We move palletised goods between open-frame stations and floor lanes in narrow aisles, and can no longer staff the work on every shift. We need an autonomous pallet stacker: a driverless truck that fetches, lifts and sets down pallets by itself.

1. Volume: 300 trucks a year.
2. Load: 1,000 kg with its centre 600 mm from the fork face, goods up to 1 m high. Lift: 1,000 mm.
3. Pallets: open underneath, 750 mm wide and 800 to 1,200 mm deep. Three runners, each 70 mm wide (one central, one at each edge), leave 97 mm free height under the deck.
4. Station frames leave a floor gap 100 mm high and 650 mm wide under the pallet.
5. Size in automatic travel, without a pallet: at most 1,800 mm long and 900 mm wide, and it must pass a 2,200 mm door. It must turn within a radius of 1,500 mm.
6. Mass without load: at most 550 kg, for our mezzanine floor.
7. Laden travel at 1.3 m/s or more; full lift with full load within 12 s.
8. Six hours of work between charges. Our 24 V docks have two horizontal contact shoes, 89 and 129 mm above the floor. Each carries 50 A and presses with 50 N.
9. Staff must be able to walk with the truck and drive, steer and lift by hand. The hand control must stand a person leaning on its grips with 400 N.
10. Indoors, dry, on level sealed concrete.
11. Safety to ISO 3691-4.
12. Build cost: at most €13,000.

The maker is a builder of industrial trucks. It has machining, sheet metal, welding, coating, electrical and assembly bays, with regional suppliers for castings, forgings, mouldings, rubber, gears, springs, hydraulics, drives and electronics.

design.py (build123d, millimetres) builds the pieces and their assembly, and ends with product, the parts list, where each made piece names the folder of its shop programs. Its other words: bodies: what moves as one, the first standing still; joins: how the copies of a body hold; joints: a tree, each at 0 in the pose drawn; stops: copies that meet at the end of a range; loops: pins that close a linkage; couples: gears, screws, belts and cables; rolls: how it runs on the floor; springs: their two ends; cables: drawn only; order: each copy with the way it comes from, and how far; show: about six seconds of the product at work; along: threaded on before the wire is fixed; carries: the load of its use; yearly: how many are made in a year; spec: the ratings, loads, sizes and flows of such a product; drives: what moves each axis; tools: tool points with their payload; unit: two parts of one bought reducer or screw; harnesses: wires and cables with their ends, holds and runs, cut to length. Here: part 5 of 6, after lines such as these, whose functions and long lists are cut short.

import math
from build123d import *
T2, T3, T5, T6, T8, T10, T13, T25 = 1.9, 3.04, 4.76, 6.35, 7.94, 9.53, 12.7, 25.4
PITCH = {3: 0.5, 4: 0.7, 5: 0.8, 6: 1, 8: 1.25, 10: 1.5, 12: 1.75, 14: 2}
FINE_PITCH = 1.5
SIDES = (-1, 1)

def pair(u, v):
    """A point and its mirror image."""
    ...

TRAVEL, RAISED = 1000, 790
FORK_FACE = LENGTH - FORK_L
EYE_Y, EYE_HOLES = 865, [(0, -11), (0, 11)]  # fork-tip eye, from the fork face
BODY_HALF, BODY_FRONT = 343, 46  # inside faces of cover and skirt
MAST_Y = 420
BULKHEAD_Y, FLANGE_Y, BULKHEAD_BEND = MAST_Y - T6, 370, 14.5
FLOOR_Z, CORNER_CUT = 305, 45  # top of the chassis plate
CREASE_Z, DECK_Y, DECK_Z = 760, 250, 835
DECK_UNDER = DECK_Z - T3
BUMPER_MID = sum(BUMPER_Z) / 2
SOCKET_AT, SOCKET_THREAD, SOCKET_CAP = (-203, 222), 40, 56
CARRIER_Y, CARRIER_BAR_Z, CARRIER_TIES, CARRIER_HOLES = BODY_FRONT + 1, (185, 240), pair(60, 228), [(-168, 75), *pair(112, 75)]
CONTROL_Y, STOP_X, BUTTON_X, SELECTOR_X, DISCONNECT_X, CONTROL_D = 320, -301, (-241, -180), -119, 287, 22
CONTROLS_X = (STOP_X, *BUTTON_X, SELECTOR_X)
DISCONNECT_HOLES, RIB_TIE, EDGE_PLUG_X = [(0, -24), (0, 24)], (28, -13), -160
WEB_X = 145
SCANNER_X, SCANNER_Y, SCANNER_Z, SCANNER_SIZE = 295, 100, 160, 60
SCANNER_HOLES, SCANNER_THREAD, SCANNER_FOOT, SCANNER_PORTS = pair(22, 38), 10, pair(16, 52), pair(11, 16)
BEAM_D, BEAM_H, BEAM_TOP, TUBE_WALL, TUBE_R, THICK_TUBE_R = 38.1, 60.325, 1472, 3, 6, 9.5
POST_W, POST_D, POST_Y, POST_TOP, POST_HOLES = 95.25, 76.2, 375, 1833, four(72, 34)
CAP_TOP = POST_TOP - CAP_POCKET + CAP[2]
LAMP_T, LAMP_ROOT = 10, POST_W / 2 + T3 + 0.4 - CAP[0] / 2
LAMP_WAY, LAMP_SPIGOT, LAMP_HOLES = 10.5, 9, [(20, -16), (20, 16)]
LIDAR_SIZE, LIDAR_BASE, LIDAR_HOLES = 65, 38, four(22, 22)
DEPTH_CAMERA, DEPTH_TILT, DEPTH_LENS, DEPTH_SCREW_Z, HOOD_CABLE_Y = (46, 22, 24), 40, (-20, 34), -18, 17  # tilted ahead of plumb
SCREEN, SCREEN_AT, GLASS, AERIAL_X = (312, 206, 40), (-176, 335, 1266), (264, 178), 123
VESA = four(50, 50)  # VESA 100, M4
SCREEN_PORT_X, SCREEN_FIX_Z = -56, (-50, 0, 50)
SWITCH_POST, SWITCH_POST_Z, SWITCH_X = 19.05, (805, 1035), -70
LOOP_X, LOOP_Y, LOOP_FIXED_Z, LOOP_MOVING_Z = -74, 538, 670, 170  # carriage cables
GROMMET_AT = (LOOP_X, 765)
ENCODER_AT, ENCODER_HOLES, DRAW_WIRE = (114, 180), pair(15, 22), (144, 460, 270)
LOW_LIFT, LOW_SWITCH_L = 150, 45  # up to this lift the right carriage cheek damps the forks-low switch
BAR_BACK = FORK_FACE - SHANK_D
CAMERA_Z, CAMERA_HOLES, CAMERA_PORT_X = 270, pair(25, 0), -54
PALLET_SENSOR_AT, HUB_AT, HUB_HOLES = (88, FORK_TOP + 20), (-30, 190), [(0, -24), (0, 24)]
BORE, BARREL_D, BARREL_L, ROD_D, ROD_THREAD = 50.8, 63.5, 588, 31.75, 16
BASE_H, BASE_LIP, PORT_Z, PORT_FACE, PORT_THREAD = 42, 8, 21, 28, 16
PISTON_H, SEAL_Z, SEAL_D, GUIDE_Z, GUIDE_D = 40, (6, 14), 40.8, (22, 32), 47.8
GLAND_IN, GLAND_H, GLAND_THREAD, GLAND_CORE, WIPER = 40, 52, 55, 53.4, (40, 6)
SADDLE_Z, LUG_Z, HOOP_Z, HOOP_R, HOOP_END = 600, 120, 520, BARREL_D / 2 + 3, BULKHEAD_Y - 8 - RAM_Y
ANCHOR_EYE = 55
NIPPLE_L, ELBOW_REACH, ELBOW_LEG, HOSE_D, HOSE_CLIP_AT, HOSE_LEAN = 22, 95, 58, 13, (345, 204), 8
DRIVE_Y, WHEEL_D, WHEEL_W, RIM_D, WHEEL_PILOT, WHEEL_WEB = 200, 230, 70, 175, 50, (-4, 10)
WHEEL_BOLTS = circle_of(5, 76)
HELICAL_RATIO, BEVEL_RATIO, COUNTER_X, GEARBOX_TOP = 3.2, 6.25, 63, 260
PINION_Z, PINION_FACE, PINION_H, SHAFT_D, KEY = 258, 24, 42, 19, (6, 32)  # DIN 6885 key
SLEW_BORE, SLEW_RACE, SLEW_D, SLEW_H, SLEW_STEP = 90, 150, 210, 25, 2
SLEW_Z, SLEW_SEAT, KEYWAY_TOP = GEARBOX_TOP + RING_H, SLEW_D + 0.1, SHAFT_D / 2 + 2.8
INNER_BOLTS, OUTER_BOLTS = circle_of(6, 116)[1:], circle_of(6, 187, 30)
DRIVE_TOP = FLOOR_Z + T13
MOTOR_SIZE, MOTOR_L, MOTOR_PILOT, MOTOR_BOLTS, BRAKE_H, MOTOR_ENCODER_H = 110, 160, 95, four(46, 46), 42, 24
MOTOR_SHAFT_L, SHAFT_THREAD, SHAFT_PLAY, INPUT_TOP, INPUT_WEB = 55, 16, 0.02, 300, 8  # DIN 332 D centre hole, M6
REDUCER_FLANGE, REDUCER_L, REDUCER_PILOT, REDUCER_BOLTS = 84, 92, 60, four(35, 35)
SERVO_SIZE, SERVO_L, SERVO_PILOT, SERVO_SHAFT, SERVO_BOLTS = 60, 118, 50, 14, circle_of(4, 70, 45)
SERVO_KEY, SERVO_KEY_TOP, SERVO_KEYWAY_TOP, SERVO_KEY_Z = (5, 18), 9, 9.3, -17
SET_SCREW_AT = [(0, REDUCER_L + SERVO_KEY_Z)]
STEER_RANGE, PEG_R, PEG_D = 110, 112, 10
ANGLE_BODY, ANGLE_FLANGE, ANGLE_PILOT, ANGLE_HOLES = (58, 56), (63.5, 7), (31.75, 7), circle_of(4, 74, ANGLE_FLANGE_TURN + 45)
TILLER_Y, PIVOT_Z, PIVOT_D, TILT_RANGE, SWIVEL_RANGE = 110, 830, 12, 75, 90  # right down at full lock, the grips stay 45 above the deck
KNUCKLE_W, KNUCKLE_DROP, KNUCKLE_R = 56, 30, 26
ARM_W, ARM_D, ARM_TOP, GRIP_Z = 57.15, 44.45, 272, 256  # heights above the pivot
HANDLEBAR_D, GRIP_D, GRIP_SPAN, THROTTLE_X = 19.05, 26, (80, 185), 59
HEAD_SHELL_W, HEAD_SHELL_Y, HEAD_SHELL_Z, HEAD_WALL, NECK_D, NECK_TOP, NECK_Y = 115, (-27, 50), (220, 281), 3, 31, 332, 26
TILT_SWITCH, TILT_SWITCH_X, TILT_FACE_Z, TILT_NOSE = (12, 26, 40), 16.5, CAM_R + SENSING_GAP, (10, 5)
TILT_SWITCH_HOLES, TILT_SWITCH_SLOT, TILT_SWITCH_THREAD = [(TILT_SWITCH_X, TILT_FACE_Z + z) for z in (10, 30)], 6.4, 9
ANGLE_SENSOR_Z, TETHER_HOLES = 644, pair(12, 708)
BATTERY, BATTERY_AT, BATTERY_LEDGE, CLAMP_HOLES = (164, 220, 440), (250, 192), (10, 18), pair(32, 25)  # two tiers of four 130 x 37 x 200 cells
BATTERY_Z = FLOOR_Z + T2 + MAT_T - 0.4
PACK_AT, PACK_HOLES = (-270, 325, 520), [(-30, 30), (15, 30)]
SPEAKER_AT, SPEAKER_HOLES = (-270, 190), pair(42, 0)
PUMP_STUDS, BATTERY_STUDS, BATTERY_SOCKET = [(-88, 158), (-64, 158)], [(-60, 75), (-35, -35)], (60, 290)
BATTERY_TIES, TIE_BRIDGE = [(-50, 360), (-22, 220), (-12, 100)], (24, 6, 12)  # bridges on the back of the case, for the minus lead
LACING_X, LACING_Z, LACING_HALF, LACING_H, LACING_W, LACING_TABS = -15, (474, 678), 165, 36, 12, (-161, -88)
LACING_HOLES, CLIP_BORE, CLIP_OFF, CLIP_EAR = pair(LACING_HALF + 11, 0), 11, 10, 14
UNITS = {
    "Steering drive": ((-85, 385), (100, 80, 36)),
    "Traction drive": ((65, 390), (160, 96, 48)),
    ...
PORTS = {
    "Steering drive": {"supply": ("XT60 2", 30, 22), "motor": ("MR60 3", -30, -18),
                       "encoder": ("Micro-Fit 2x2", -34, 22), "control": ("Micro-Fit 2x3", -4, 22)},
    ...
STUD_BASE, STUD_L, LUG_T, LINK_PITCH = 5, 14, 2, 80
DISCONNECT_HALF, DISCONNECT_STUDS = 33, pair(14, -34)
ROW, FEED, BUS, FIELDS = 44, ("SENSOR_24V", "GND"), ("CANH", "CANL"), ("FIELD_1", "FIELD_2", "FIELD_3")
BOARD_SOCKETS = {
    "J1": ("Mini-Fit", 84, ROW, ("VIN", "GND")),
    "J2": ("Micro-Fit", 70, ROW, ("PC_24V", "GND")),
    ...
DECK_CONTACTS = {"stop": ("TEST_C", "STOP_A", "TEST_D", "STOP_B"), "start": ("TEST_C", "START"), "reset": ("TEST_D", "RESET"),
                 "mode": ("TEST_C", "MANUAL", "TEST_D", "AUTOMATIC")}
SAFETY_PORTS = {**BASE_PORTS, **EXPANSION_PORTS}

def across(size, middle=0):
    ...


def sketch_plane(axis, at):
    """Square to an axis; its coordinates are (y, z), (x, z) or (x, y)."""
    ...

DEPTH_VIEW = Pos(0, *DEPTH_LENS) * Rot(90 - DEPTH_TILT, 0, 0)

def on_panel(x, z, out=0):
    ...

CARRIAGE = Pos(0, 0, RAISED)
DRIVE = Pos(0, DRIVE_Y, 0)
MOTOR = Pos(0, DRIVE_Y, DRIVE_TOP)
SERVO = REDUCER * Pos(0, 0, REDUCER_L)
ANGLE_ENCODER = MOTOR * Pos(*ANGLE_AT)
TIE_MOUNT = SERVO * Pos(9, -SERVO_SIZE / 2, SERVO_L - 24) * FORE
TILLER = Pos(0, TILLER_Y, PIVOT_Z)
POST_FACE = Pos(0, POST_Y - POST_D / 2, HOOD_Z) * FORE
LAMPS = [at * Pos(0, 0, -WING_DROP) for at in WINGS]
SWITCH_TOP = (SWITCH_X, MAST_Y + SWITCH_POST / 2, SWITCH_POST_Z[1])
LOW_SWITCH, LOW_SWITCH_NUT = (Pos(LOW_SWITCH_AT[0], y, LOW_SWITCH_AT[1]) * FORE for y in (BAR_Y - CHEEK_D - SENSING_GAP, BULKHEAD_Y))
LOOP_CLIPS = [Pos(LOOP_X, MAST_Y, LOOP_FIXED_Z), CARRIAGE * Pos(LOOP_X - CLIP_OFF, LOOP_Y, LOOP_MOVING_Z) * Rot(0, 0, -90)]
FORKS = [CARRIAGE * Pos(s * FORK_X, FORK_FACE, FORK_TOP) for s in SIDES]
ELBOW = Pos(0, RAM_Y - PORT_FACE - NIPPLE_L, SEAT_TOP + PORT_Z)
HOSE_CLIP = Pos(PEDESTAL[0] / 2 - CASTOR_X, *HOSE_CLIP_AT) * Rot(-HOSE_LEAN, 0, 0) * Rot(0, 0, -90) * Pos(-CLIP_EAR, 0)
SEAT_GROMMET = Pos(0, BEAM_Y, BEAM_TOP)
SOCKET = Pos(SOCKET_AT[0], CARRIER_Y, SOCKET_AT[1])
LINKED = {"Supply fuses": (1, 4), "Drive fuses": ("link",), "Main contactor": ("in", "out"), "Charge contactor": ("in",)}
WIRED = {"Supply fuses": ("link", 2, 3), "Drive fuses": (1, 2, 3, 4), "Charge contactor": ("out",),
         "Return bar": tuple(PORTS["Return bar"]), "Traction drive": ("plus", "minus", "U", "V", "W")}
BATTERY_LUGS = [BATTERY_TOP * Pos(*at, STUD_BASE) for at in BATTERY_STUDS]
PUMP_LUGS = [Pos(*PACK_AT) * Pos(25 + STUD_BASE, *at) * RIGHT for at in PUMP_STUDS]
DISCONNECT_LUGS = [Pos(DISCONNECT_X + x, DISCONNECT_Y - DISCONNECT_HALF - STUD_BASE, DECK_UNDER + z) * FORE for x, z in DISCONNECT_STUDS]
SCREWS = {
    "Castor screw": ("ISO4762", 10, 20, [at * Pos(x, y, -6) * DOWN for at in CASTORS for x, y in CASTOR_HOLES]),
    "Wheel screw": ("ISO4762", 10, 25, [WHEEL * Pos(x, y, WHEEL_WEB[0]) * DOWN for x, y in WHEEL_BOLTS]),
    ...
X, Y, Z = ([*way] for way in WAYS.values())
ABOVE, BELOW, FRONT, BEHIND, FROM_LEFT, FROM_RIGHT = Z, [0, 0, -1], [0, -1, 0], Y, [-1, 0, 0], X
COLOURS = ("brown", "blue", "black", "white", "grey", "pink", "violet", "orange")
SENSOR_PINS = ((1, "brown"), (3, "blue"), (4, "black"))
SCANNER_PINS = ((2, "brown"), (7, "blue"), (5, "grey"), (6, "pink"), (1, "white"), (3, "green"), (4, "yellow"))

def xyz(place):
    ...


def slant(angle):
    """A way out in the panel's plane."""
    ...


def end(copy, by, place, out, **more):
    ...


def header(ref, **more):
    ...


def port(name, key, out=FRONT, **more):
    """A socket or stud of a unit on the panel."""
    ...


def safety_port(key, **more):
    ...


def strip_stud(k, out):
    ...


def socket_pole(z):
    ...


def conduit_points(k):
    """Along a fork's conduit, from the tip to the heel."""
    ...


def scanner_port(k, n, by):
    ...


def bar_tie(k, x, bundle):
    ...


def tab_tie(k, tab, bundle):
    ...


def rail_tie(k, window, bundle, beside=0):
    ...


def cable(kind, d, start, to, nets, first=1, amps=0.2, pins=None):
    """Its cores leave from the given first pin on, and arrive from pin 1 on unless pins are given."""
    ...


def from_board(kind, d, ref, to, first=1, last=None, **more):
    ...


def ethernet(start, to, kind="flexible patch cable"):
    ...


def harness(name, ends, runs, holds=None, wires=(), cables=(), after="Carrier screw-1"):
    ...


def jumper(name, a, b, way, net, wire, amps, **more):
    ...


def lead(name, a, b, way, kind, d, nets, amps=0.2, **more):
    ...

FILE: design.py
def hub_port(side, z):
    return end("Sensor hub-1", "screw", CARRIAGE * Pos(HUB_AT[0] + side * 15, BAR_BACK - 10, HUB_AT[1] + z), [side, 0, 0], row=Z, pitch=2.5)


PLAIN, SCREENED, PAIRS = "0.25 cable", "0.25 screened cable", "0.25 twisted pair cable"
AMPS = {"+24V": 2.1, "SAFE": 0.4, "PUMP_FEED": 0.5, "LOWER_FEED": 0.7, "GND": 0.6}
HARNESSES = [
    jumper("Battery plus", end("Battery-1", "ring M8", BATTERY_LUGS[1], BEHIND, row=Z),
           end("Battery disconnect-1", "ring M8", DISCONNECT_LUGS[1], slant(220), row=FRONT),
           [210, [217, 255, 760], [250, 307, 768]], "BATTERY", "50 mm2 flex red", 110, after="Battery-1"),
    jumper("Battery minus", end("Battery-1", "ring M8", BATTERY_LUGS[0], BEHIND, row=Z), port("Return bar", 6, BELOW),
           [125, [194, 326, 725], "t1", 148, "t2", 125, "t3", 160, [265, 330, 338]], "GND", "50 mm2 flex black", 110, after="Battery-1",
           holds={f"t{k}": {"tie": "Battery-1", "at": xyz(Pos(*BATTERY_AT, BATTERY_Z) * Pos(x, BATTERY[1] / 2 + TIE_BRIDGE[1] + 7, z)), "along": Z}
                  for k, (x, z) in enumerate(BATTERY_TIES, 1)}),
    jumper("Disconnect to fuses", end("Battery disconnect-1", "ring M8", DISCONNECT_LUGS[0], FROM_LEFT, row=FRONT),
           port("Supply fuses", "link", ABOVE), [132], "SWITCHED", "50 mm2 flex red", 110),
    jumper("Traction plus", port("Drive fuses", 1, slant(210)),
           port("Traction drive", "plus", slant(25)), [66], "TRACTION_24V", "25 mm2 flex red", 70),
    jumper("Traction minus", port("Return bar", 2, slant(230)), port("Traction drive", "minus", slant(-20)), [80], "GND", "25 mm2 flex black", 70),
    *[jumper(f"Traction phase {phase}", end("Traction stator-1", "lead", MOTOR * Pos(x, MOTOR_SIZE / 2 + 25, 130), BEHIND),
             port("Traction drive", phase, ABOVE), [116], phase, f"25 mm2 flex {colour}", 70)
      for phase, x, colour in (("U", -20, "brown"), ("V", 0, "black"), ("W", 20, "grey"))],
    lead("Traction brake", end("Traction brake-1", "lead", MOTOR * Pos(-56, 0, MOTOR_L + 26), FROM_LEFT),
         safety_port("brake coil"), [185], "0.5 cable", 4.8, SAFETY_PORTS["brake coil"][1], 1),
    lead("Angle encoder", end("Angle encoder-1", "lead", ANGLE_ENCODER * Pos(0, 0, ANGLE_BODY[1]), ABOVE), safety_port("steering"), [150, "t", 162],
         "0.25 screened twisted pair cable", 5, SAFETY_PORTS["steering"][1], 0.1,
         holds={"t": {"tie": "Tie mount-1", "at": xyz(TIE_MOUNT * Pos(0, 0, 7.7)), "along": Z}}),
    lead("Traction encoder", end("Traction encoder-1", "lead", MOTOR * Pos(0, 40, MOTOR_L + BRAKE_H + MOTOR_ENCODER_H / 2), BEHIND),
         port("Traction drive", "encoder"), [185],
         SCREENED, 5.6, ("ENCODER_5V", "ENCODER_0V", "A", "B", "INDEX", "ANGLE"), 0.05),
    lead("Safety encoder", end("Traction encoder-1", "lead", MOTOR * Pos(-40, 0, MOTOR_L + BRAKE_H + MOTOR_ENCODER_H / 2), FROM_LEFT),
         safety_port("speed"), [150], SCREENED, 5.6, SAFETY_PORTS["speed"][1], 0.05),
    *[harness(f"Safety {key}", {"a": header(ref), "b": safety_port(key)}, [{"via": ["a", length, "b"], "cover": "twisted"}],
              wires=[[net, f"a.{k}", f"b.{k}", f"{size} {COLOURS[(k - 1) % len(COLOURS)]}", AMPS.get(net, 0.05)]
                     for k, net in enumerate(SAFETY_PORTS[key][1], 1)])
      for ref, key, length, size in (("J8", "outputs", 140, "AWG20"), ("J20", "sensors", 160, "AWG24"))],
    lead("Steering motor", end("Steering stator-1", "lead", SERVO * Pos(0, SERVO_SIZE / 2 + 10, 40), BEHIND),
         port("Steering drive", "motor"), [155], "2.5 silicone cable", 8.4, ("SU", "SV", "SW"), 17),
    lead("Steering encoder", end("Steering encoder-1", "lead", SERVO * Pos(0, 33, SERVO_L + MOTOR_ENCODER_H / 2), BEHIND),
         port("Steering drive", "encoder"), [205],
         SCREENED, 5, ("SERVO_5V", "SERVO_0V", "DATA_P", "DATA_N"), 0.05),
    harness("Pump and steering supply",
            {"pump fuse": port("Drive fuses", 3, BELOW), "pump return": port("Return bar", 5, BELOW), "steering fuse": port("Drive fuses", 2, BELOW),
             "steering return": port("Return bar", 4, BELOW), "drive": port("Steering drive", "supply"),
             **{name: end("Pump motor-1", "ring M8", at, BELOW, row=X) for name, at in zip(("plus", "minus"), PUMP_LUGS)}},
            [["pump fuse", 235, [245, 336, 398], [180, 332, 340], "t1"], ["pump return", 225, [255, 356, 330], "t1"],
             ["steering fuse", 205, [212, 345, 400], [170, 324, 358], "t1"],
             ["steering return", 195, [240, 358, 343], "t1"], ["t1", 64, "t2", 132, "t3"], ["t2", 155, [-40, 318, 375], "drive"],
             ["t3", 435, [-170, 300, 380], [-190, 268, 560], "plus"], ["t3", 430, [-178, 312, 385], [-196, 284, 565], "minus"]],
            {"t1": rail_tie(3, 4, 21), "t2": rail_tie(3, 3, 21), "t3": rail_tie(3, 1, 21)},
            [["PUMP_24V", "pump fuse.1", "plus.1", "35 mm2 flex red", 70], ["GND", "pump return.1", "minus.1", "35 mm2 flex black", 70],
             ["STEERING_24V", "steering fuse.1", "drive.1", "AWG12 silicone red", 17],
             ["GND", "steering return.1", "drive.2", "AWG12 silicone black", 17]]),
    harness("Charging", {"contactor": port("Charge contactor", "out", slant(225)), "return": port("Return bar", 3, BELOW),
                         "fuse": port("Supply fuses", 3, slant(255)), "plus": strip_stud(4, X), "minus": strip_stud(2, X), "socket": socket_pole(8)},
            [["contactor", 84, "y"], ["fuse", 185, [258, 350, 590], "y"], {"via": ["y", 315, [185, 320, 460], [176, 318, 380], [180, 362, 300], "t1"], "cover": "ties"},
             ["return", 175, [215, 376, 325], [186, 368, 280], "t1"],
             ["t1", 135, "t2", 66, "t3", 265, [150, 70, 200], [95, 62, 135], "plus"], ["t3", 310, [165, 72, 170], [100, 62, 92], "minus"],
             ["t3", 165, "c2", 122, "c1", 135, "socket"]],
            {"t1": rail_tie(2, 4, 17, -1), "t2": rail_tie(2, 2, 17, -1), "t3": rail_tie(2, 1, 17, -1), "y": {"at": [232, 335, 505], "along": slant(225)},
             **{f"c{k}": {"tie": "Contact carrier-1", "at": [x, CARRIER_Y + T5 + 4.5, z + 7], "along": X} for k, (x, z) in enumerate(CARRIER_TIES, 1)}},
            [["DOCK_24V", "contactor.1", "plus.1", "16 mm2 flex red", 50], ["GND", "return.1", "minus.1", "16 mm2 flex black", 50],
             ["SOCKET_24V", "fuse.1", "socket.1", "16 mm2 flex red", 50]]),
    jumper("Charging socket minus", strip_stud(1, FROM_LEFT), socket_pole(-8), [215, [-100, 66, 140]], "GND", "16 mm2 flex black", 50, after="Socket nut-1"),
    harness("Control supply", {"J1": header("J1"), "J2": header("J2"), "fuse": port("Supply fuses", 2, BELOW),
                               "return": port("Return bar", 1, slant(150)), "converter": port("Converter", "in")},
            [["J1", 65, "t1"], ["J2", 80, "t1", 115, "converter"], ["t1", 100, "t2", 140, [200, 348, 650], "fuse"],
             ["t2", 355, [162, 358, 670], [163, 385, 630], [160, 390, 440], "return"]],
            {"t1": bar_tie(2, 30, 6), "t2": bar_tie(2, 125, 6)},
            [["VIN", "fuse.1", "J1.1", "AWG16 red", 6], ["GND", "return.1", "J1.2", "AWG16 black", 6],
             ["PC_24V", "J2.1", "converter.1", "AWG20 red", 1.7], ["GND", "J2.2", "converter.2", "AWG20 black", 1.7]]),
    lead("Computer supply", port("Converter", "out"), port("Computer", "supply"), [147], "0.75 cable", 5.2, ("+12V", "GND"), 3),
    harness("Switch supply", {"J3": header("J3"), "switch": port("Network switch", "supply")},
            [["J3", 55, "t", 80, "switch"]], {"t": bar_tie(2, -62, 4)},
            [["NET_24V", "J3.1", "switch.1", "AWG20 red", 1.7], ["GND", "J3.2", "switch.2", "AWG20 black", 1.7]]),
    harness("Computer network", {"a": port("Network switch", 4), "b": port("Computer", "lan")},
            [["a", 240, [-50, 318, 668], "b"]], cables=[ethernet("a", "b")]),
    harness("Left loom",
            {"J9": header("J9"), "J10": header("J10"), "J12": header("J12"), "switch": port("Network switch", 1),
             "scanner": scanner_port(1, 1, "M12 8"), "data": scanner_port(1, 0, "M12 4"),
             "pilot": end("Charging socket-1", "screw", SOCKET * Pos(0, 38), BEHIND, row=X, pitch=4),
             "edge": end("Safety edge-1", "M8 4", Pos(EDGE_PLUG_X, BODY_FRONT + 2, BUMPER_MID), BEHIND),
             "speaker": end("Speaker-1", "lead", Pos(*SPEAKER_AT, FLOOR_Z) * Pos(33, 0, 28), X)},
            [["J9", 90, "t1"], ["J10", 93, "t1"], ["J12", 85, "t1"], ["switch", 270, [-186, 320, 680], "t1"],
             ["t1", 310, [-160, 345, 420], [-150, 280, 345], [-200, 225, 335], "speaker"],
             {"via": ["t1", 270, [-170, 378, 310], "t2"], "cover": "ties"}, ["t2", 66, "t3", 160, "scanner"], ["t3", 155, "data"],
             ["t3", 130, "t4", 290, [-170, 98, 220], [-165, 125, 80], "edge"], ["t4", 75, "pilot"]],
            {"t1": tab_tie(1, 0, 13), "t2": rail_tie(1, 4, 12), "t3": rail_tie(1, 3, 12), "t4": rail_tie(1, 1, 8)},
            cables=[from_board(PLAIN, 4.4, "J9", "edge", 1, 4), from_board(PLAIN, 3.6, "J9", "pilot", 5),
                    from_board(PLAIN, 5.4, "J10", "scanner", pins=SCANNER_PINS),
                    from_board(PLAIN, 3.6, "J12", "speaker"), ethernet("switch", "data")]),
    harness("Right loom",
            {"J6": header("J6"), "J11": header("J11"), "J15": header("J15"),
             "switch": port("Network switch", 2), "drive": port("Traction drive", "control"),
             "scanner": scanner_port(2, 0, "M12 8"), "data": scanner_port(2, 1, "M12 4"),
             "height": end("Height encoder-1", "lead", Pos(ENCODER_AT[0], MAST_Y - 12, ENCODER_AT[1]), FRONT),
             "low": end("Forks low switch-1", "lead", LOW_SWITCH * Pos(0, 0, LOW_SWITCH_L), FRONT), "forks": safety_port("forks"),
             "brake": port("Traction drive", "brake"), "relay": safety_port("brake feed")},
            [["J6", 125, "t1"], ["J11", 130, "t1"], ["J15", 145, "t1"],
             ["switch", 330, [-160, 320, 680], [-125, 335, 520], "t0", 73, "t1", 150, [85, 325, 470], "drive"],
             ["t1", 115, "t2"], {"via": ["t2", 220, [168, 378, 440], [168, 384, 330], "y"], "cover": "ties"},
             ["y", 192, [175, 378, 210], [WEB_X, 374, ENCODER_AT[1]], "height"], ["y", 165, [168, 355, 255], "t3", 160, "scanner"], ["t3", 155, "data"],
             ["y", 115, [168, 366, 268], [176, 355, 244], "low"], ["t1", 125, [60, 330, 470], "brake"],
             {"via": ["t0", 170, [-102, 330, 490], "fork"], "cover": "ties"}, ["fork", 72, "forks"], ["fork", 70, "relay"]],
            {"t0": bar_tie(1, -55, 10), "t1": bar_tie(1, 15, 15), "t2": bar_tie(1, 125, 12), "fork": {"at": [-112, 272, 590], "along": Z},
             "y": {"at": [168, 384, 300], "along": Z}, "t3": rail_tie(2, 3, 9)},
            cables=[from_board(PAIRS, 5.8, "J6", "drive"), from_board(PLAIN, 5.4, "J11", "scanner", pins=SCANNER_PINS),
                    from_board(PAIRS, 4.6, "J15", "height"), ethernet("switch", "data"),
                    cable(PLAIN, 4.4, "forks", "low", SAFETY_PORTS["forks"][1], amps=0.05, pins=(*SENSOR_PINS, (2, "white"))),
                    cable("0.5 cable", 4.8, "brake", "relay", SAFETY_PORTS["brake feed"][1], amps=1)]),
    harness("Steering control", {"J7": header("J7"), "J13": header("J13"), "drive": port("Steering drive", "control"),
                                 "zero": end("Zero switch-1", "lead", DRIVE * Pos(0, PEG_R + 2, SLEW_Z + 63), ABOVE)},
            [["J7", 86, "t", 105, "drive"], ["J13", 90, "t", 205, [-60, 305, 420], "zero"]], {"t": tab_tie(1, 1, 9)},
            cables=[from_board(PAIRS, 5.4, "J7", "drive"), from_board(PLAIN, 4, "J13", "zero")]),
    harness("Contactor coils", {"J4": header("J4"), "main": port("Main contactor", "coil"), "charge": port("Charge contactor", "coil"),
                                "precharge": port("Drive fuses", 4, slant(60))},
            [["J4", 145, "t", 170, "main"], ["t", 250, [215, 340, 535], "charge"], ["t", 295, [200, 348, 495], [300, 350, 500], "precharge"]],
            {"t": {"tie": "Lacing bar-1", "at": xyz(on_panel(80, LACING_Z[0] + LACING_W / 2 + 3.5, LACING_H - 1)), "along": X}},
            [[net, f"J4.{k + 1}", to, f"AWG20 {COLOURS[k]}", 0.4] for k, (net, to) in enumerate(zip(
                BOARD_SOCKETS["J4"][3], ("main.1", "main.2", "main.3", "main.4", "charge.1", "charge.2", "precharge.1")))]),
    harness("Hydraulic coils", {"J5": header("J5"), "pump": end("Pump motor-1", "lead", Pos(*PACK_AT) * Pos(25, -76, 180), X),
                                "valve": end("Lowering valve-1", "lead", Pos(*PACK_AT) * Pos(52, -88, 34), X)},
            [["J5", 85, "y", 115, "pump"], ["y", 150, [-172, 240, 590], "valve"]], {"y": {"at": [-172, 295, 644], "along": Y}},
            [[net, f"J5.{k + 1}", f"{('pump', 'valve')[k // 2]}.{k % 2 + 1}", f"AWG20 {COLOURS[k]}", 0.7]
             for k, net in enumerate(BOARD_SOCKETS["J5"][3])]),
    harness("CAN", {"J18": header("J18"), "computer": port("Computer", "can"),
                    "battery": end("Battery-1", "Micro-Fit 2x2", Pos(*BATTERY_AT, BATTERY_Z) * Pos(-BATTERY[0] / 2, *BATTERY_SOCKET), FROM_LEFT, row=Y)},
            [["J18", 120, "computer"], ["J18", 260, [20, 300, 585], "battery"]],
            cables=[from_board(PAIRS, 4, "J18", "computer", 1, 3), from_board(PAIRS, 4, "J18", "battery", 4)],
            after="Battery-1"),
    harness("Deck",
            {"safety": safety_port("deck"),
             **{name: end(copy, "ferrule", Pos(x, CONTROL_Y - 9, DECK_Z - 26), FRONT, row=X, pitch=3.5) for name, copy, x in zip(
                 DECK_CONTACTS, ("Emergency stop button-1", "Push button-1", "Push button-2", "Mode selector-1"), CONTROLS_X)}},
            [["safety", 72, "t2", 65, "t1", 65, "t0", 55, "stop"], ["t1", 55, "start"], ["t2", 55, "reset"], ["safety", 95, [-80, DECK_Y + 15, DECK_UNDER - 40], "t3", 55, "mode"]],
            {f"t{k}": {"tie": "Deck rib-1", "at": [x + RIB_TIE[0], DECK_Y + 21, DECK_UNDER - 19], "along": X} for k, x in enumerate(CONTROLS_X)},
            [[net, f"safety.{k + 1}", to, f"AWG24 {('red', 'white')[k % 2]}", 0.05] for k, (net, to) in enumerate(
                (net, f"{name}.{n}") for name, nets in DECK_CONTACTS.items() for n, net in enumerate(nets, 1))]),
    harness("Tiller",
            {"J17": header("J17", fitted_in_place=True), "safety": safety_port("tiller", fitted_in_place=True),
             "switch": end("Tiller switch-1", "lead", TILLER * Pos(TILT_SWITCH_X, 2, KNUCKLE_R + TILT_SWITCH[2]), ABOVE),
             "belly": end("Belly button-1", "JST PH 4", TILLER * Pos(0, NECK_Y + 3, NECK_TOP - 24), BELOW, row=X, keyed="red housing and branch length"),
             "keypad": end("Tiller keypad-1", "JST PH 4", TILLER * Pos(12, HEAD_SHELL_Y[1], GRIP_Z - 20), FRONT, row=X)},
            [["J17", 130, "t1", 66, "t2"], ["safety", 190, [-42, 225, 632], [-14, 280, 690], "t2"],
             {"via": ["t2", 525, [12, 175, 650], [5, 140, 612], [0, TILLER_Y, 640], [0, TILLER_Y + 2, 795],
                      [0, TILLER_Y + 20, PIVOT_Z], [6, TILLER_Y + 13, 880], "y"], "cover": "twisted"},
             ["y", 47, "switch"], {"via": ["y", 175, [12, TILLER_Y + 14, 960], [12, TILLER_Y + 8, 1050], "keypad"], "cover": "twisted"},
             {"via": ["y", 220, [18, TILLER_Y + 14, 960], [16, TILLER_Y + 10, 1050], [12, TILLER_Y + 26, 1070], "belly"], "cover": "twisted"}],
            {"t1": rail_tie(4, 3, 7), "t2": rail_tie(4, 2, 8), "y": {"at": xyz(TILLER * Pos(14, 13, 108)), "along": Z, "body": "tiller"}},
            [[net, f"J17.{k + 1}", f"keypad.{k + 1}", f"AWG24 flex {COLOURS[k]}", 0.1] for k, net in enumerate(BOARD_SOCKETS["J17"][3])]
            + [[net, f"safety.{k + 1}", f"{('switch', 'belly')[k // 4]}.{k % 4 + 1}", f"AWG24 flex {COLOURS[k]}", 0.05]
               for k, net in enumerate(SAFETY_PORTS["tiller"][1])]),
    harness("Tiller encoder", {"J16": header("J16"), "encoder": end("Tiller encoder-1", "lead", Pos(0, TILLER_Y + 33, ANGLE_SENSOR_Z + 11), BEHIND)},
            [["J16", 145, "t1", 66, "t2", 140, "encoder"]], {"t1": rail_tie(4, 3, 5, -1), "t2": rail_tie(4, 2, 5, -1)},
            cables=[from_board(PAIRS, 4.6, "J16", "encoder")]),
    *[harness(f"Throttle {k}", {"a": end(f"Throttle-{k}", "lead", TILLER * Pos(s * THROTTLE_X, 15, GRIP_Z), [-s, 0, 0]),
                                "b": end("Tiller keypad-1", "JST PH 3", TILLER * Pos(s * 38, HEAD_SHELL_Y[1], GRIP_Z - 5),
                                         FRONT, row=Z, keyed="lead length", fitted_in_place=True)},
              [["a", 85, [s * 42, TILLER_Y + 4, PIVOT_Z + GRIP_Z - 20], "b"]],
              wires=[[net, f"a.{n}", f"b.{n}", f"AWG28 {COLOURS[n - 1]}", 0.01] for n, net in enumerate(("HALL_5V", "HALL_0V", f"SPEED_{k}"), 1)],
              after="Grip-2") for k, s in enumerate(SIDES, 1)],
    harness("Screen", {"a": port("Network switch", 5, fitted_in_place=True), "b": end("Screen-1", "lead", Pos(*SCREEN_AT) * Pos(SCREEN_PORT_X, 8), BEHIND)},
            [["a", 703, [-183, 322, 751], [-245, 322, 751], [-245, 392, 775], [-245, 400, 850], [-234, 404, 1235], [-232, 385, SCREEN_AT[2]], "b"]],
            cables=[ethernet("a", "b")]),

    harness("Post",
            {"a": port("Network switch", 6), "b": port("Network switch", 7), "lidar": end("Lidar-1", "M12 8", Pos(0, POST_Y, CAP_TOP - 10), BELOW),
             "camera": end("Depth camera-1", "RJ45", POST_FACE * DEPTH_VIEW * Pos(0, 0, -DEPTH_CAMERA[2]),
                           xyz(Pos(-Plane(POST_FACE * DEPTH_VIEW).z_dir)), row=X), "lamps": safety_port("lamps"),
             **{f"lamp {k}": end(f"Turn lamp-{k}", "JST PH 2", LAMPS[k - 1] * Pos(LAMP_ROOT - LAMP_SPIGOT, 0, -LAMP_T / 2), [-s, 0, 0], row=Y, keyed="lettered sleeve")
                for k, s in enumerate(SIDES, 1)}},
            [["a", 100, [-180, 318, 755], "y"], ["b", 125, [-175, 308, 765], "y"], ["lamps", 225, [-140, 215, 792], [-215, 270, 775], "y"],
             *[["seat", 400, [s * 16, 400, 1600], [s * 12, 398, 1760], f"lamp {k}"] for k, s in enumerate(SIDES, 1)],
             {"via": ["y", 945, [-216, 400, 820], [-216, 401, 1400], [-185, 401, 1440], [-30, 401, 1440], "seat"], "cover": "braid", "in": "Cable duct-1"},
             ["seat", 365, [20, 380, 1600], [-10, 360, 1700], "lidar"], ["seat", 410, [-28, 360, 1600], [-30, 395, 1740], [-22, 370, 1815], "camera"]],
            {"y": {"at": [-222, 345, 772], "along": Y}, "seat": {"by": "Seat grommet-1", "at": xyz(SEAT_GROMMET * Pos(0, 0, T8 / 2)), "along": Z,
                                                                  "after": "Seat grommet-1"}},
            cables=[ethernet("a", "lidar"), ethernet("b", "camera"),
                    *[cable("0.14 cable", 3, "lamps", f"lamp {k}", SAFETY_PORTS["lamps"][1][2 * k - 2:2 * k], 2 * k - 1, 0.06) for k in (1, 2)]],
            after="Scanner foot screw-1"),
    harness("Carriage",
            {"J14": header("J14", fitted_in_place=True), "J19": header("J19", fitted_in_place=True),
             "switch": port("Network switch", 8, fitted_in_place=True),
             "limit": end("Lift limit switch-1", "M8 4", Pos(*SWITCH_TOP) * Pos(0, 0, -16), BELOW),
             "hub": end("Sensor hub-1", "lead", CARRIAGE * Pos(HUB_AT[0], BAR_BACK - 11, HUB_AT[1] + 18), ABOVE),
             "camera": end("Pallet camera-1", "M12 8", CARRIAGE * Pos(CAMERA_PORT_X, BAR_BACK + T5 - 6, CAMERA_Z), FRONT, exit=BELOW)},
            [["J14", 73, "t"], ["J19", 62, "t", 110, "wall"], ["switch", 155, [-100, 320, 758], "wall", 58, "post", 227, "limit"],
             ["wall", 125, [LOOP_X, MAST_Y + 30, 735], "fixed"],
             {"via": ["fixed", 705, [LOOP_X, MAST_Y + 12, 540], [LOOP_X, 484, 494], [LOOP_X, LOOP_Y, 540], "moving"], "cover": "spiral"},
             ["moving", 115, "hub"], ["moving", 100, "camera"]],
            {"t": tab_tie(2, 1, 8), "wall": {"by": "Grommet-1", "at": [LOOP_X, MAST_Y - T6 / 2, GROMMET_AT[1]], "along": Y},
             "post": {"by": "Post bush-1", "at": [*SWITCH_TOP[:2], SWITCH_POST_Z[0] + 4], "along": Z},
             **{name: {"by": f"Conduit clip-{k}", "at": xyz(LOOP_CLIPS[k - 1] * Pos(0, CLIP_OFF)), "along": BELOW}
                for k, name in enumerate(("fixed", "moving"), 1)}},
            cables=[from_board(PLAIN, 3.8, "J14", "limit", pins=SENSOR_PINS), from_board("0.25 robot cable", 4.6, "J19", "hub"),
                    ethernet("switch", "camera", "robot cable")]),
    *[harness(f"Fork tip {k}", {"a": end(f"Fork tip sensor-{k}", "lead", FORKS[k - 1] * Pos(0, EYE_Y - 17, -T6 - 5), FRONT), "b": hub_port(s, -8)},
              [{"via": ["a", 1072, *conduit_points(k), [s * 178, 549, RAISED + 76],
                        [s * 164, 543, RAISED + 78], [s * 160, 538, RAISED + 94], [s * 158, 540, RAISED + 138], [s * 130, 559, RAISED + 155], "t"],
                "dressed": True, "in": f"Fork conduit-{k}"}, ["t", 120, "b"]],
              {"t": rail_tie(5, 2.5 + 1.5 * s, 4)}, cables=[cable("0.14 cable", 3, "a", "b", (*FEED, net), amps=0.03)], after="Hub screw-1")
      for k, s, net in ((1, -1, "TIP_L"), (2, 1, "TIP_R"))],
    lead("Pallet sensor", end("Pallet sensor-1", "lead", CARRIAGE * Pos(PALLET_SENSOR_AT[0], FORK_FACE - 40, PALLET_SENSOR_AT[1]), FRONT),
         hub_port(1, 8), [210, [88, 540, RAISED + 110], [80, 538, RAISED + 160], [45, 560, RAISED + 196]],
         "0.14 cable", 3, (*FEED, "PALLET"), 0.03, after="Hub screw-1"),
    harness("Lift hose", {"a": end("Pump manifold-1", "fitting", Pos(*PACK_AT) * Pos(76, -10, 2), BELOW),
                          "b": end("Burst valve-1", "fitting", ELBOW * Pos(-ELBOW_LEG, -ELBOW_REACH), FROM_LEFT, drawn="Hose elbow-1")},
            [{"via": ["a", 340, [-194, 366, 305], "clip"], "cover": "spiral"}, ["clip", 205, "b"]],
            {"clip": {"by": "Hose clip-1", "at": xyz(HOSE_CLIP * Pos(0, CLIP_OFF)), "along": xyz(Pos(Plane(HOSE_CLIP).z_dir))}},
            cables=[{"kind": "hydraulic hose 13x6, EN 857 1SC, 225 bar", "d": HOSE_D, "from": "a", "to": "b"}]),  # it bends to R75
]


# =========================== Product ===========================
def each(name, last, first=1):
    return [f"{name}-{k}" for k in range(first, last + 1)]


def ones(*names):
    return [f"{name}-1" for name in names]


def all_screws(*names):
    return [copy for name in names for copy in each(name, len(SCREWS[name][3]))]


def thread(male, d, start, end, pitch=None):
    return {"male": male, "d": d, "pitch": pitch or PITCH[d], "from": list(start), "to": list(end)}


def tapped(d, span, at, axis="Z"):
    return [thread(False, d, *(sketch_plane(axis, w).from_local_coords(p) for w in span)) for p in at]


def stud_threads(d, face, at, axis="Z", way=1):
    return [dict(t, male=True) for t in tapped(d, (face + way * STUD_BASE, face + way * (STUD_BASE + STUD_L)), at, axis)]


def unit_threads(name, d=8):
    return stud_threads(d, UNITS[name][1][2], [PORTS[name][key][1:] for key in LINKED.get(name, ()) + WIRED.get(name, ())])


def made(material, finish, *names):
    return {name: {"folder": name.lower().replace(" ", "_"), "material": material, "finish": finish} for name in names}


def bought(name, finish, grams, material="steel", **more):
    return {"bought": name, "finish": finish, "grams": grams, "material": material, **more}


BLACK, ORANGE, PLASTIC, RED, ZINC = "#2b2b2d paint", "#f25a24 paint", "#262628 plastic", "#d8262e plastic", "zinc steel"
GEARBOX = "helical-bevel wheel gearbox 20:1, taper roller bearings and lip seal, 1120 kg"
TRACTION = "servo motor 24 V 1.5 kW 5 N m 3000 rpm with spring brake 12 N m and its varistor, magnetic encoder and sin/cos safety encoder"
PLANETARY = "planetary reducer 35:1, 60 N m"
STEERING = "servo motor 24 V 400 W 1.27 N m 3000 rpm with absolute encoder"
SLEWING = "sealed four-point slewing bearing 90 x 210 x 27"
CASTOR = "spring-loaded swivel castor 100 x 30, polyurethane, 300 kg, preload 470 N, 20 N/mm, travel 16"
MAST_BEARING = "mast roller bearing 25 x 88 x 22, full complement, 45 kN static"
SHEAVE_BEARING = "sealed double-row ball bearing 3205-2RS, 25 x 52 x 20.6, 21 kN dynamic, 15 kN static"  # each sheave carries 10.5 kN
PACK = ("hydraulic power pack 24 V 2.2 kW, 2 cm3 gear pump, 4 l, with start contactor, check, relief and lowering valves "
        "and pressure-compensated flow regulator 3 l/min")
GAS = "gas spring 6/15, stroke 38, 350 N"
SCANNER = "safety laser scanner 24 V 4 W, 270 degrees, 2 OSSD, 6 field sets on 3 inputs, Ethernet"
LIDAR = "navigation lidar 50 m, PoE 6 W"
TOUCH = "touch screen 12 inch with Wi-Fi radio, PoE 15 W"
SAFETY_UNIT = ("programmable safety controller 24 V 7 W, PL e: base unit with 20 inputs, 4 test outputs, 10 outputs of 2 A, speed monitor and CANopen; "
               "expansion with 12 inputs, 2 test outputs, 4 outputs of 0.5 A, a two-pole force-guided relay output of 3 A and CANopen Safety")
ANGLE_UNIT = "absolute multiturn safety encoder 58, square flange, shaft 10 with cross hole, 24 V 2 W, CANopen Safety, PL d"

LOCKED = [f"{name} screw" for name in ("Castor", "Wheel", "Ring", "Slewing", "Motor", "Input", "Reducer", "Pinion",
                                       "Drive", "Pack", "Unit", "Guard", "Bridge", "Post", "Bracket", "Clamp",
                                       "Stop", "Swivel stop", "Servo", "Scanner", "Scanner foot",
                                       "Cap", "Lidar", "Encoder", "Camera", "Screen", "Panel", "Rail",
                                       "Carrier", "Controller", "Tiller switch", "Depth camera", "Angle encoder",
                                       "Board", "Hood", "Disconnect", "Deck", "Switch", "Hub", "Tether", "Lacing", "Clip")]

PIECES = {
    **made("structural steel S355", BLACK, "Bulkhead", "Crossbeam", "Chassis web", "Castor pedestal",
           "Leg", "Mast foot", "Mast channel",
           "Cylinder seat", "Saddle", "Saddle rib", "Fork blade", "Fork rib", "Heel block", "Fork shank", "Heel plate", "Lower bar",
           "Upper bar", "Carriage cheek", "Chain lug", "Swivel lug", "Cylinder base", "Cylinder barrel", "Wheel hub"),
    **made("mild steel S235", BLACK, "Chassis plate", "Cover tab", "Deck bracket", "Beam strap", "Post seat", "Seat gusset", "Cable duct",
           "Duct cap", "Switch post", "Battery tray", "Shank cap", "Fork conduit", "Edge strip",
           "Centre plate", "Switch vane", "Deck", "Deck rib", "Deck lip", "Upper skirt", "Lower skirt",
           "Tie rail", "Bumper rail", "Scanner bracket", "Post flange", "Post", "Wing", "Screen bracket", "Chain guard",
           "Tiller bridge", "Bridge foot", "Bridge pad", "Tiller stem", "Knuckle", "Tiller arm", "Arm cheek",
           "Tilt cam", "Contact carrier", "Contact plate", "Post cheek", "Switch post foot"),
    **made("mild steel S235", ZINC, "Electrical panel", "Castor shim", "Battery clamp", "Lacing bar", "Handlebar", "Stem housing"),
    **made("structural steel S355", ZINC, "Drive plate", "Bogie link"),
    **made("structural steel S355", "steel", "Roller stub"),
    **made("steel C45", "blackened steel", "Roller axle", "Bogie pin", "Sheave axle", "Rod head", "Pivot pin", "Stop sleeve", "Encoder gear"),
    **made("steel C45", "steel", "Piston"),
    **made("alloy steel 42CrMo4", "blackened steel", "Ring gear", "Pinion", "Sheave", "Gas spring axle"),
    **made("free-cutting steel 11SMnPb30", ZINC, "Sheave spacer", "Panel spacer", "Roller spacer"),
    **made("hardened shaft steel", "chrome", "Piston rod"),
    **made("cast iron", "blackened steel", "Gland"),
    **made("steel DC01", ORANGE, "Cover"),
    **made("aluminium 6061-T6", BLACK, "Post cap"),
    **made("copper", "copper", "Charging strip", "Bus link"),
    **made("acetal (POM)", PLASTIC, "Contact insulator", "Eye sleeve"),
    **made("phosphor bronze", "bronze", "Thrust pad"),
    **made("PA12", PLASTIC, "Tiller head", "Camera hood"),
    **made("rubber EPDM", "black rubber", "Battery mat"),
    **made("FR4", "green plastic", "IO board"),
    **{name: {"bought": f"{standard} {'' if standard == 'TAPPING' else 'M'}{d}x{length}" + " with thread lock" * (name in LOCKED),
              **({"finish": "brass", "material": "brass"} if name == "Strip screw" else {"finish": "blackened steel"})}
       for name, (standard, d, length, _) in SCREWS.items()},
    **{f"Roller bearing {race}": {"bought": "BEARING 6204"} for race in ("inner", "outer")},
    "Sheave bearing inner": bought(SHEAVE_BEARING, "steel", 60), "Sheave bearing outer": bought(SHEAVE_BEARING, "steel", 120),
    **{f"{name} nut": {"bought": "ISO4032 M6 with thread lock"} for name in ("Hoop", "Housing", "Peg")},
    **{f"{name} nut": {"bought": "ISO4032 M6", "finish": "brass"} for name in ("Stud", "Strip")}, "Link nut": {"bought": "ISO4032 M8"},
    **{f"Terminal nut M{d}": {"bought": f"ISO4032 M{d}", "finish": "brass"} for d in (6, 8)},
    **{name: bought(f"conical spring washer DIN 6796 M{d}", ZINC, grams, "spring steel")
       for name, d, grams in (("Link washer", 8, 3), ("Terminal washer M8", 8, 3), ("Terminal washer M6", 6, 1.4))},
    "Anchor nut": {"bought": "ISO4032 M14"}, "Anchor lock nut": {"bought": "ISO4035 M14"},
    "Pivot clip": {"bought": "DIN6799 9"}, "Standoff": {"bought": "STANDOFF M3x14"},
    "Axle clip": {"bought": "DIN6799 5"}, "Pad set screw": {"bought": "ISO4026 M8x35"}, "Pad lock nut": {"bought": "ISO4032 M8"},
    "Axle pin": bought("spring pin ISO 8752 4 x 32", "blackened steel", 2),
    "Bogie bush": bought("wrapped plain bush 16 x 18 x 8, PTFE-lined", "brass", 3, "bronze"),
    "Seat grommet": bought("split cable grommet 10.5 for a 56 x 22 slot", "black rubber", 10, "rubber"),
    "Blanking plug": bought("blanking plug for a 22 hole", "black rubber", 2, "rubber"),
    "Hose clip": bought("P-clip 13", PLASTIC, 3, "PA6"),
    "Hose elbow": bought("long swivel hose elbow 90 degrees, DN6, M14 x 1.5", ZINC, 110, threads=[thread(False, 14, (0, 9, 0), (0, 0, 0), FINE_PITCH)]),
    "Gland O-ring": {"bought": "ORING 46x2.5", "material": "rubber NBR"},
    # The scarf cut is drawn square
    "Gland back-up ring": bought("scarf-cut back-up ring 46.8 x 50.8 x 1.4", "white plastic", 1, "PTFE", flexible=True),
    "Cylinder hoop": bought("U-bolt M6 for 63.5 tube", ZINC, 60,
                            threads=[thread(True, 6, (x, HOOP_END, 0), (x, HOOP_END + 16, 0)) for x in across(2 * HOOP_R)]),
    "Roller shim": bought("shim washer DIN 988 20 x 28 x 1.8", "steel", 4),
    "Pinion washer": bought("shaft end washer 6.4 x 25 x 2", ZINC, 7),
    "Pinion key": bought("parallel key DIN 6885 A 6 x 6 x 32", "steel", 9),
    "Spring pin": bought("spring pin ISO 8752 5 x 36", "blackened steel", 4),
    "Handlebar pin": bought("spring pin ISO 8752 5 x 45", "blackened steel", 5),
    "Encoder gear pin": bought("spring pin ISO 8752 3 x 20", "blackened steel", 1),
    "Gas spring pin": bought("spring pin ISO 8752 6 x 55", "blackened steel", 8),
    "Bogie peg": bought("spring pin ISO 8752 8 x 30", "blackened steel", 8),
    "Steering peg": bought("spring pin ISO 8752 10 x 32", "blackened steel", 12),
    "Bore circlip": bought("circlip DIN 472 52 x 2", "blackened steel", 8, "spring steel", flexible=True),
    "Axle circlip": bought("circlip DIN 471 25 x 1.2", "blackened steel", 2, "spring steel", flexible=True),
    "Roller circlip": bought("circlip DIN 471 25 x 1.2", "blackened steel", 2, "spring steel", flexible=True),
    "Stem circlip": bought("circlip DIN 471 30 x 1.5", "blackened steel", 4, "spring steel", flexible=True),
    "Sensor nut": bought("sensor lock nut M12 x 1", "chrome", 4, "brass", threads=[thread(False, 12, (0, 0, 0), (0, 0, 4), 1)]),
    "Panel nut": bought("panel nut M22 x 1", "chrome", 6, "brass", threads=[thread(False, CONTROL_D, (0, 0, 0), (0, 0, 4), 1)]),
    "Socket nut": bought("lock nut M40 x 1.5", "chrome", 25, "brass", threads=[thread(False, SOCKET_THREAD, (0, 0, 0), (0, 0, 6), FINE_PITCH)]),
    "Stem bush": bought("flanged plain bush 30 x 34 x 16", "brass", 32, "sintered bronze"),
    "Grommet": bought("split cable grommet 10 for a 32 hole", "black rubber", 9, "rubber"),
    "Post bush": bought("split cable grommet 4 for 19 square tube", "black rubber", 3, "rubber"),
    "Conduit clip": bought("P-clip 11", PLASTIC, 3, "PA6"),
    "Tie mount": bought("self-adhesive cable tie mount 19 x 19, 105 C", PLASTIC, 1, "PA6"),
    "Piston seal": bought("piston U-cup seal 50.8 x 40.8 x 6.5, 250 bar", "blue plastic", 6, "rubber NBR"),
    "Guide ring": bought("split piston guide ring 50.8 x 47.8 x 9.7", "brown plastic", 6, "PTFE", flexible=True),
    "Rod wiper": bought("cased rod wiper 31.75 x 40 x 6", "black rubber", 8, "rubber NBR"),
    "Burst valve": bought("hose burst valve M16 x 1.5 with sealing washer", ZINC, 60,
                          threads=[thread(True, PORT_THREAD, (0, 0, 0), (0, 0, -12), FINE_PITCH), thread(True, 14, (0, 0, 11), (0, 0, NIPPLE_L), FINE_PITCH)]),
    "Chain anchor": bought("chain anchor bolt M14 for 12A chain, with pin", "blackened steel",
                           130, threads=[thread(True, 14, (0, 0, -20), (0, 0, ANCHOR_EYE - 20))]),
    "Load roller": bought("pallet truck roller 74 x 70, polyurethane on a steel core", "#b3322a plastic", 800),
    "Drive tyre": bought("tread 230 x 70, 93 Shore A, cast and bonded on the hub by the wheel maker", "#b3322a plastic", 1400, "polyurethane"),
    "Castor plate": bought(CASTOR, BLACK, 750), "Castor fork": bought(CASTOR, BLACK, 600), "Castor wheel": bought(CASTOR, PLASTIC, 800),
    "Castor arm": bought(CASTOR, BLACK, 420), "Castor spring": bought(CASTOR, ZINC, 75, "spring steel"),
    "Mast roller inner": bought(MAST_BEARING, "steel", 130), "Mast roller": bought(MAST_BEARING, "blackened steel", 800),
    "Slewing bearing inner": bought(SLEWING, "steel", 2000),
    "Slewing bearing outer": bought(SLEWING, "steel", 3000, threads=tapped(8, (SLEW_H, 0), OUTER_BOLTS)),
    "Gearbox housing": bought(GEARBOX, "dark grey paint", 11500, "cast iron", threads=tapped(8, (GEARBOX_TOP, GEARBOX_TOP - 16), INNER_BOLTS)),
    "Gearbox input": bought(GEARBOX, "steel", 320), "Gearbox countershaft": bought(GEARBOX, "steel", 1150),
    "Gearbox output": bought(GEARBOX, "steel", 3400, threads=tapped(10, (WHEEL_WEB[1], 22.9), WHEEL_BOLTS)),
    "Traction stator": bought(TRACTION, "black paint", 5200),
    "Traction rotor": bought(TRACTION, "steel", 1800, threads=tapped(6, (-MOTOR_SHAFT_L, SHAFT_THREAD - MOTOR_SHAFT_L), [(0, 0)])),
    "Traction brake": bought(TRACTION, ZINC, 1500), "Brake disc": bought(TRACTION, "dark grey paint", 120),
    "Traction encoder": bought(TRACTION, PLASTIC, 90, "ABS"),
    "Steering reducer": bought(PLANETARY, "aluminium", 1500, threads=tapped(5, (REDUCER_L, REDUCER_L - 12), SERVO_BOLTS)),
    "Reducer output": bought(PLANETARY, "steel", 560, threads=tapped(6, (PINION_Z + 1 - DRIVE_TOP, PINION_Z + 17 - DRIVE_TOP), [(0, 0)])),
    "Reducer input": bought(PLANETARY, "steel", 150, threads=tapped(4, (15, SERVO_KEYWAY_TOP), SET_SCREW_AT, "X")),
    "Steering stator": bought(STEERING, "black paint", 1050),
    "Steering rotor": bought(STEERING, "steel", 380), "Steering encoder": bought(STEERING, PLASTIC, 60, "ABS"),
    "Zero switch": bought("inductive proximity switch M12, 24 V", "chrome", 30, "brass", threads=[thread(True, 12, (0, 0, 0), (0, 0, 41), 1)]),
    "Pallet sensor": bought("diffuse photoelectric sensor M12, 24 V, 0.4 m", "chrome", 25, "brass", threads=[thread(True, 12, (0, 0, 0), (0, 0, 30), 1)]),
    "Fork tip sensor": bought("photoelectric sensor 24 V, 0.5 m", PLASTIC, 25, "ABS", threads=tapped(4, (0, -8), EYE_HOLES)),
    "Pallet camera": bought("3D camera, PoE 6 W", BLACK, 220, "aluminium", threads=tapped(4, (0, 8), CAMERA_HOLES)),
    "Depth camera": bought("time-of-flight camera, PoE 5 W", BLACK, 60, "aluminium",
                           threads=[t for x in across(DEPTH_CAMERA[0]) for t in tapped(3, (x, x - math.copysign(6, x)), [(0, DEPTH_SCREW_Z)], "X")]),
    "Tiller switch": bought("inductive safety switch 12 x 26 x 40, flush, 4 mm, 24 V, 2 OSSD, PL d", PLASTIC, 30, "PBT",
                            threads=tapped(3, (TUBE_WALL - ARM_D / 2, TUBE_WALL - ARM_D / 2 + TILT_SWITCH_THREAD), TILT_SWITCH_HOLES, "Y")),
    "Safety controller": bought(SAFETY_UNIT, "#e8c21a plastic", 450, "PA6"), "Safety expansion": bought(SAFETY_UNIT, "#e8c21a plastic", 190, "PA6"),
    "Forks low switch": bought("inductive safety switch M12, flush, 4 mm, 24 V, 2 OSSD, PL d", "chrome", 35, "brass",
                               threads=[thread(True, 12, (0, 0, 0), (0, 0, LOW_SWITCH_L - 4), 1)]),
    "Angle encoder": bought(ANGLE_UNIT, "aluminium", 330, "aluminium"), "Angle encoder shaft": bought(ANGLE_UNIT, "steel", 45),
    "Turn lamp": bought("flat LED signal lamp, amber in a clear lens, 24 V 1.5 W", "clear", 22, "PC"),
    "Sensor hub": bought("sensor junction box, 3 ways, 24 V", PLASTIC, 40, "PA6"),
    "Lift limit switch": bought("inductive limit switch 24 V, side sensing 8 mm", PLASTIC, 35, "PBT", threads=tapped(4, (7.5, 0), [(0, -8)], "Y")),
    "Height encoder": bought("draw-wire absolute encoder 1250 mm, CANopen, 24 V", "aluminium",
                             450, "aluminium", threads=tapped(5, (0, 10), ENCODER_HOLES, "Y")),
    "Tiller encoder": bought("hollow-shaft absolute encoder, bore 30, 24 V", BLACK, 180, "aluminium"),
    "Tiller encoder hub": bought("hollow-shaft absolute encoder, bore 30, 24 V", "steel", 80, threads=tapped(4, (-19, -15), [(0, 26)], "Y")),
    "Hub set screw": {"bought": "ISO4026 M4x5 with thread lock"},
    "Gas spring rod": bought(GAS, "chrome", 25), "Gas spring barrel": bought(GAS, "black paint", 55),
    "Throttle": bought("thumb throttle wheel, Hall sensor 5 V, with bar clamp", PLASTIC, 25, "PA6"),
    "Grip": bought("handlebar grip 19 x 105", "black rubber", 35, "rubber"),
    "Belly button": bought("snap-in emergency reverse push switch 22 mm, 2 NC", PLASTIC, 25, "PA6"),
    "Tiller keypad": bought("tiller keypad for lift, lower and horn, CANopen, 24 V", PLASTIC, 70, "ABS"),
    "Pump manifold": bought(PACK, "aluminium", 3200, "aluminium",
                            threads=tapped(10, (BULKHEAD_Y - PACK_AT[1], BULKHEAD_Y - PACK_AT[1] - 18), PACK_HOLES, "Y")),
    "Oil tank": bought(PACK, "white plastic", 3400, "HDPE"),
    "Pump motor": bought(PACK, "black paint", 8000, threads=stud_threads(8, 25, PUMP_STUDS, "X")),
    "Lowering valve": bought(PACK, "black paint", 300), "Flow regulator": bought(PACK, ZINC, 40),
    "Battery": bought("LiFePO4 battery 24 V 100 Ah in a steel case, with BMS protection, thermistors and CAN",
                      "#33507a paint", 26000, threads=stud_threads(8, BATTERY[2], BATTERY_STUDS)),
    "Speaker": bought("voice alarm speaker 24 V 5 W", PLASTIC, 180, "ABS"),
    "Steering drive": bought("servo drive 24 V 25 A, 60 A peak, CANopen, STO", "aluminium", 400, "aluminium"),
    "Traction drive": bought("servo drive 24 V 80 A, 200 A peak, CANopen, STO, brake output",
                             "aluminium", 1200, "aluminium", threads=unit_threads("Traction drive", 6)),
    "Computer": bought("fanless navigation computer 12 V 35 W with inertial sensor and CAN", "dark grey paint", 900, "aluminium"),
    "Network switch": bought("Ethernet switch, 8 ports with PoE, 24 V", "#33507a paint", 300, "aluminium"),
    "Converter": bought("DC converter 24 V to 12 V 60 W", "aluminium", 200, "aluminium"),
    **{name: bought(label, PLASTIC, grams, "PBT", threads=unit_threads(name)) for name, label, grams in (
        ("Supply fuses", "fuse block 32 V with fuses of 200, 10, 60 and 60 A", 380),
        ("Drive fuses", "fuse block 32 V with fuses of 80, 25, 100 and 5 A", 360),
        ("Main contactor", "contactor 24 V 200 A with mirror contact", 520), ("Charge contactor", "contactor 24 V 80 A", 330),
        ("Return bar", "insulated bus bar 250 A, 6 studs", 260))},
    "Safety scanner": bought(SCANNER, BLACK, 220, "aluminium", threads=tapped(4, (SCANNER_SIZE / 2, SCANNER_SIZE / 2 - SCANNER_THREAD), SCANNER_HOLES, "Y")),
    "Scanner window": bought(SCANNER, "black plastic", 30, "PC"),
    "Lidar": bought(LIDAR, "white paint", 240, "aluminium", threads=tapped(4, (0, 8), LIDAR_HOLES)),
    "Lidar window": bought(LIDAR, PLASTIC, 40, "PC"), "Lidar port cover": bought(LIDAR, PLASTIC, 5, "PC"),
    "Screen": bought(TOUCH, BLACK, 1900, "aluminium",
                     threads=tapped(4, (0, 9), VESA) + tapped(6, (SCREEN[1] / 2, SCREEN[1] / 2 - 8), pair(AERIAL_X, 12), "Y")),
    "Screen glass": bought(TOUCH, "#1d3a5c plastic", 240, "glass"),
    "Aerial": bought("stub aerial 2.4 and 5 GHz", PLASTIC, 6, "TPU", threads=[thread(True, 6, (0, 0, 0), (0, 0, -6))]),
    **{name: bought(label, finish, 45, threads=[thread(True, CONTROL_D, (0, 0, 0), (0, 0, -18), 1)]) for name, label, finish in (
        ("Emergency stop button", "emergency stop button 22 mm, 2 NC", RED),
        ("Push button", "push button 22 mm, 1 NO", "aluminium"), ("Mode selector", "key switch 22 mm, 1 NO and 1 NC", "aluminium"))},
    "Battery disconnect": bought("emergency battery disconnect switch 250 A", PLASTIC, 480, "PBT",
                                 threads=tapped(5, (0, -10), DISCONNECT_HOLES) + [thread(True, 8, (0, 0, 12), (0, 0, 30))]
                                 + stud_threads(8, -DISCONNECT_HALF, DISCONNECT_STUDS, "Y", -1)),
    "Disconnect knob": bought("mushroom knob 59, M8", RED, 60, "PA6", threads=tapped(8, (0, 20), [(0, 0)])),
    "Charging socket": bought("charging socket, 2 shrouded poles 60 A and a pilot contact, with cap", PLASTIC, 120, "PA6",
                              threads=[thread(True, SOCKET_THREAD, (0, 0, 0), (0, 0, -16), FINE_PITCH)]),
    "Safety edge": bought("safety edge, U-shaped, 4 wires, normally closed", "black rubber", 1500, "rubber EPDM"),
    "Pallet": bought("open pallet 800 x 750", "#a88c62 paint", 9000, "pine", prop=True),
    "Carton": bought("carton 800 x 750 x 756", "#c8a878 paint", 4000, "card", prop=True),
}
PIECES["Piston rod"]["threads"] = [thread(True, ROD_THREAD, (0, 0, -3), (0, 0, -20), FINE_PITCH)]
PIECES["Piston"]["threads"] = [thread(False, ROD_THREAD, (0, 0, PISTON_H), (0, 0, PISTON_H - 23), FINE_PITCH)]
PIECES["Gland"]["threads"] = [thread(True, GLAND_THREAD, (0, 0, 22), (0, 0, GLAND_IN - 3), FINE_PITCH)]
PIECES["Cylinder barrel"]["threads"] = [thread(False, GLAND_THREAD, (0, 0, BARREL_L), (0, 0, BARREL_L - 20), FINE_PITCH)]

BODIES = {
    "frame": ["Bulkhead-1"],
    "steering": ones("Slewing bearing inner", "Ring gear", "Steering peg", "Gearbox housing") + all_screws("Ring screw"),
    "drive wheel": ones("Gearbox output", "Wheel hub", "Drive tyre") + all_screws("Wheel screw"),
    "countershaft": ones("Gearbox countershaft"),
    "traction rotor": ones("Traction rotor", "Brake disc", "Gearbox input", "Input screw"),
    "pinion": ones("Reducer output", "Pinion", "Pinion key", "Pinion washer", "Pinion screw"),
    "steering rotor": ones("Steering rotor", "Reducer input") + ["Hub set screw-2"],
    "encoder gear": ones("Angle encoder shaft", "Encoder gear", "Encoder gear pin"),
    "carriage": ones("Lower bar", "Upper bar", "Centre plate", "Chain lug", "Switch vane",
                     "Pallet camera", "Pallet sensor", "Sensor hub", "Peg nut", "Pallet", "Carton")
    + ["Sensor nut-2", "Tie rail-5", "Conduit clip-2", "Clip screw-2"]
    + [c for name in ("Fork blade", "Fork rib", "Heel block", "Fork shank", "Shank cap", "Fork conduit", "Edge strip", "Carriage cheek", "Fork tip sensor")
       for c in each(name, 2)]
    + [c for name in ("Heel plate", "Roller stub", "Mast roller inner", "Roller circlip", "Thrust pad", "Pad set screw", "Pad lock nut")
       for c in each(name, 4)]
    + [c for name in ("Chain anchor", "Anchor nut", "Anchor lock nut")
       for c in each(name, 4, 3)] + all_screws("Wire peg", "Eye screw", "Camera screw", "Hub screw"),
    "ram": ones("Piston rod", "Piston", "Piston seal", "Guide ring", "Rod head", "Sheave axle", "Chain guard") + ["Spring pin-3"]
    + [c for name in ("Sheave spacer", "Sheave bearing inner", "Axle circlip", "Guard screw") for c in each(name, 2)],
    "tiller stem": ones("Tiller stem", "Knuckle", "Swivel lug", "Stem circlip", "Tiller encoder hub", "Hub set screw",
                        "Pivot pin", "Gas spring pin", "Tilt cam") + each("Pivot clip", 2) + each("Eye sleeve", 2),
    "tiller": ones("Tiller arm", "Tiller head", "Handlebar", "Handlebar pin", "Belly button",
                   "Tiller keypad", "Tiller switch", "Gas spring axle") + each("Axle clip", 2) + each("Eye sleeve", 4, 3)
    + each("Arm cheek", 2) + each("Throttle", 2) + each("Grip", 2) + all_screws("Keypad screw", "Tiller switch screw"),
    "gas spring rod": ones("Gas spring rod"),
    "gas spring barrel": ones("Gas spring barrel"),
    **{f"sheave {k}": [f"Sheave-{k}", f"Sheave bearing outer-{k}", f"Bore circlip-{k}"] for k in (1, 2)},
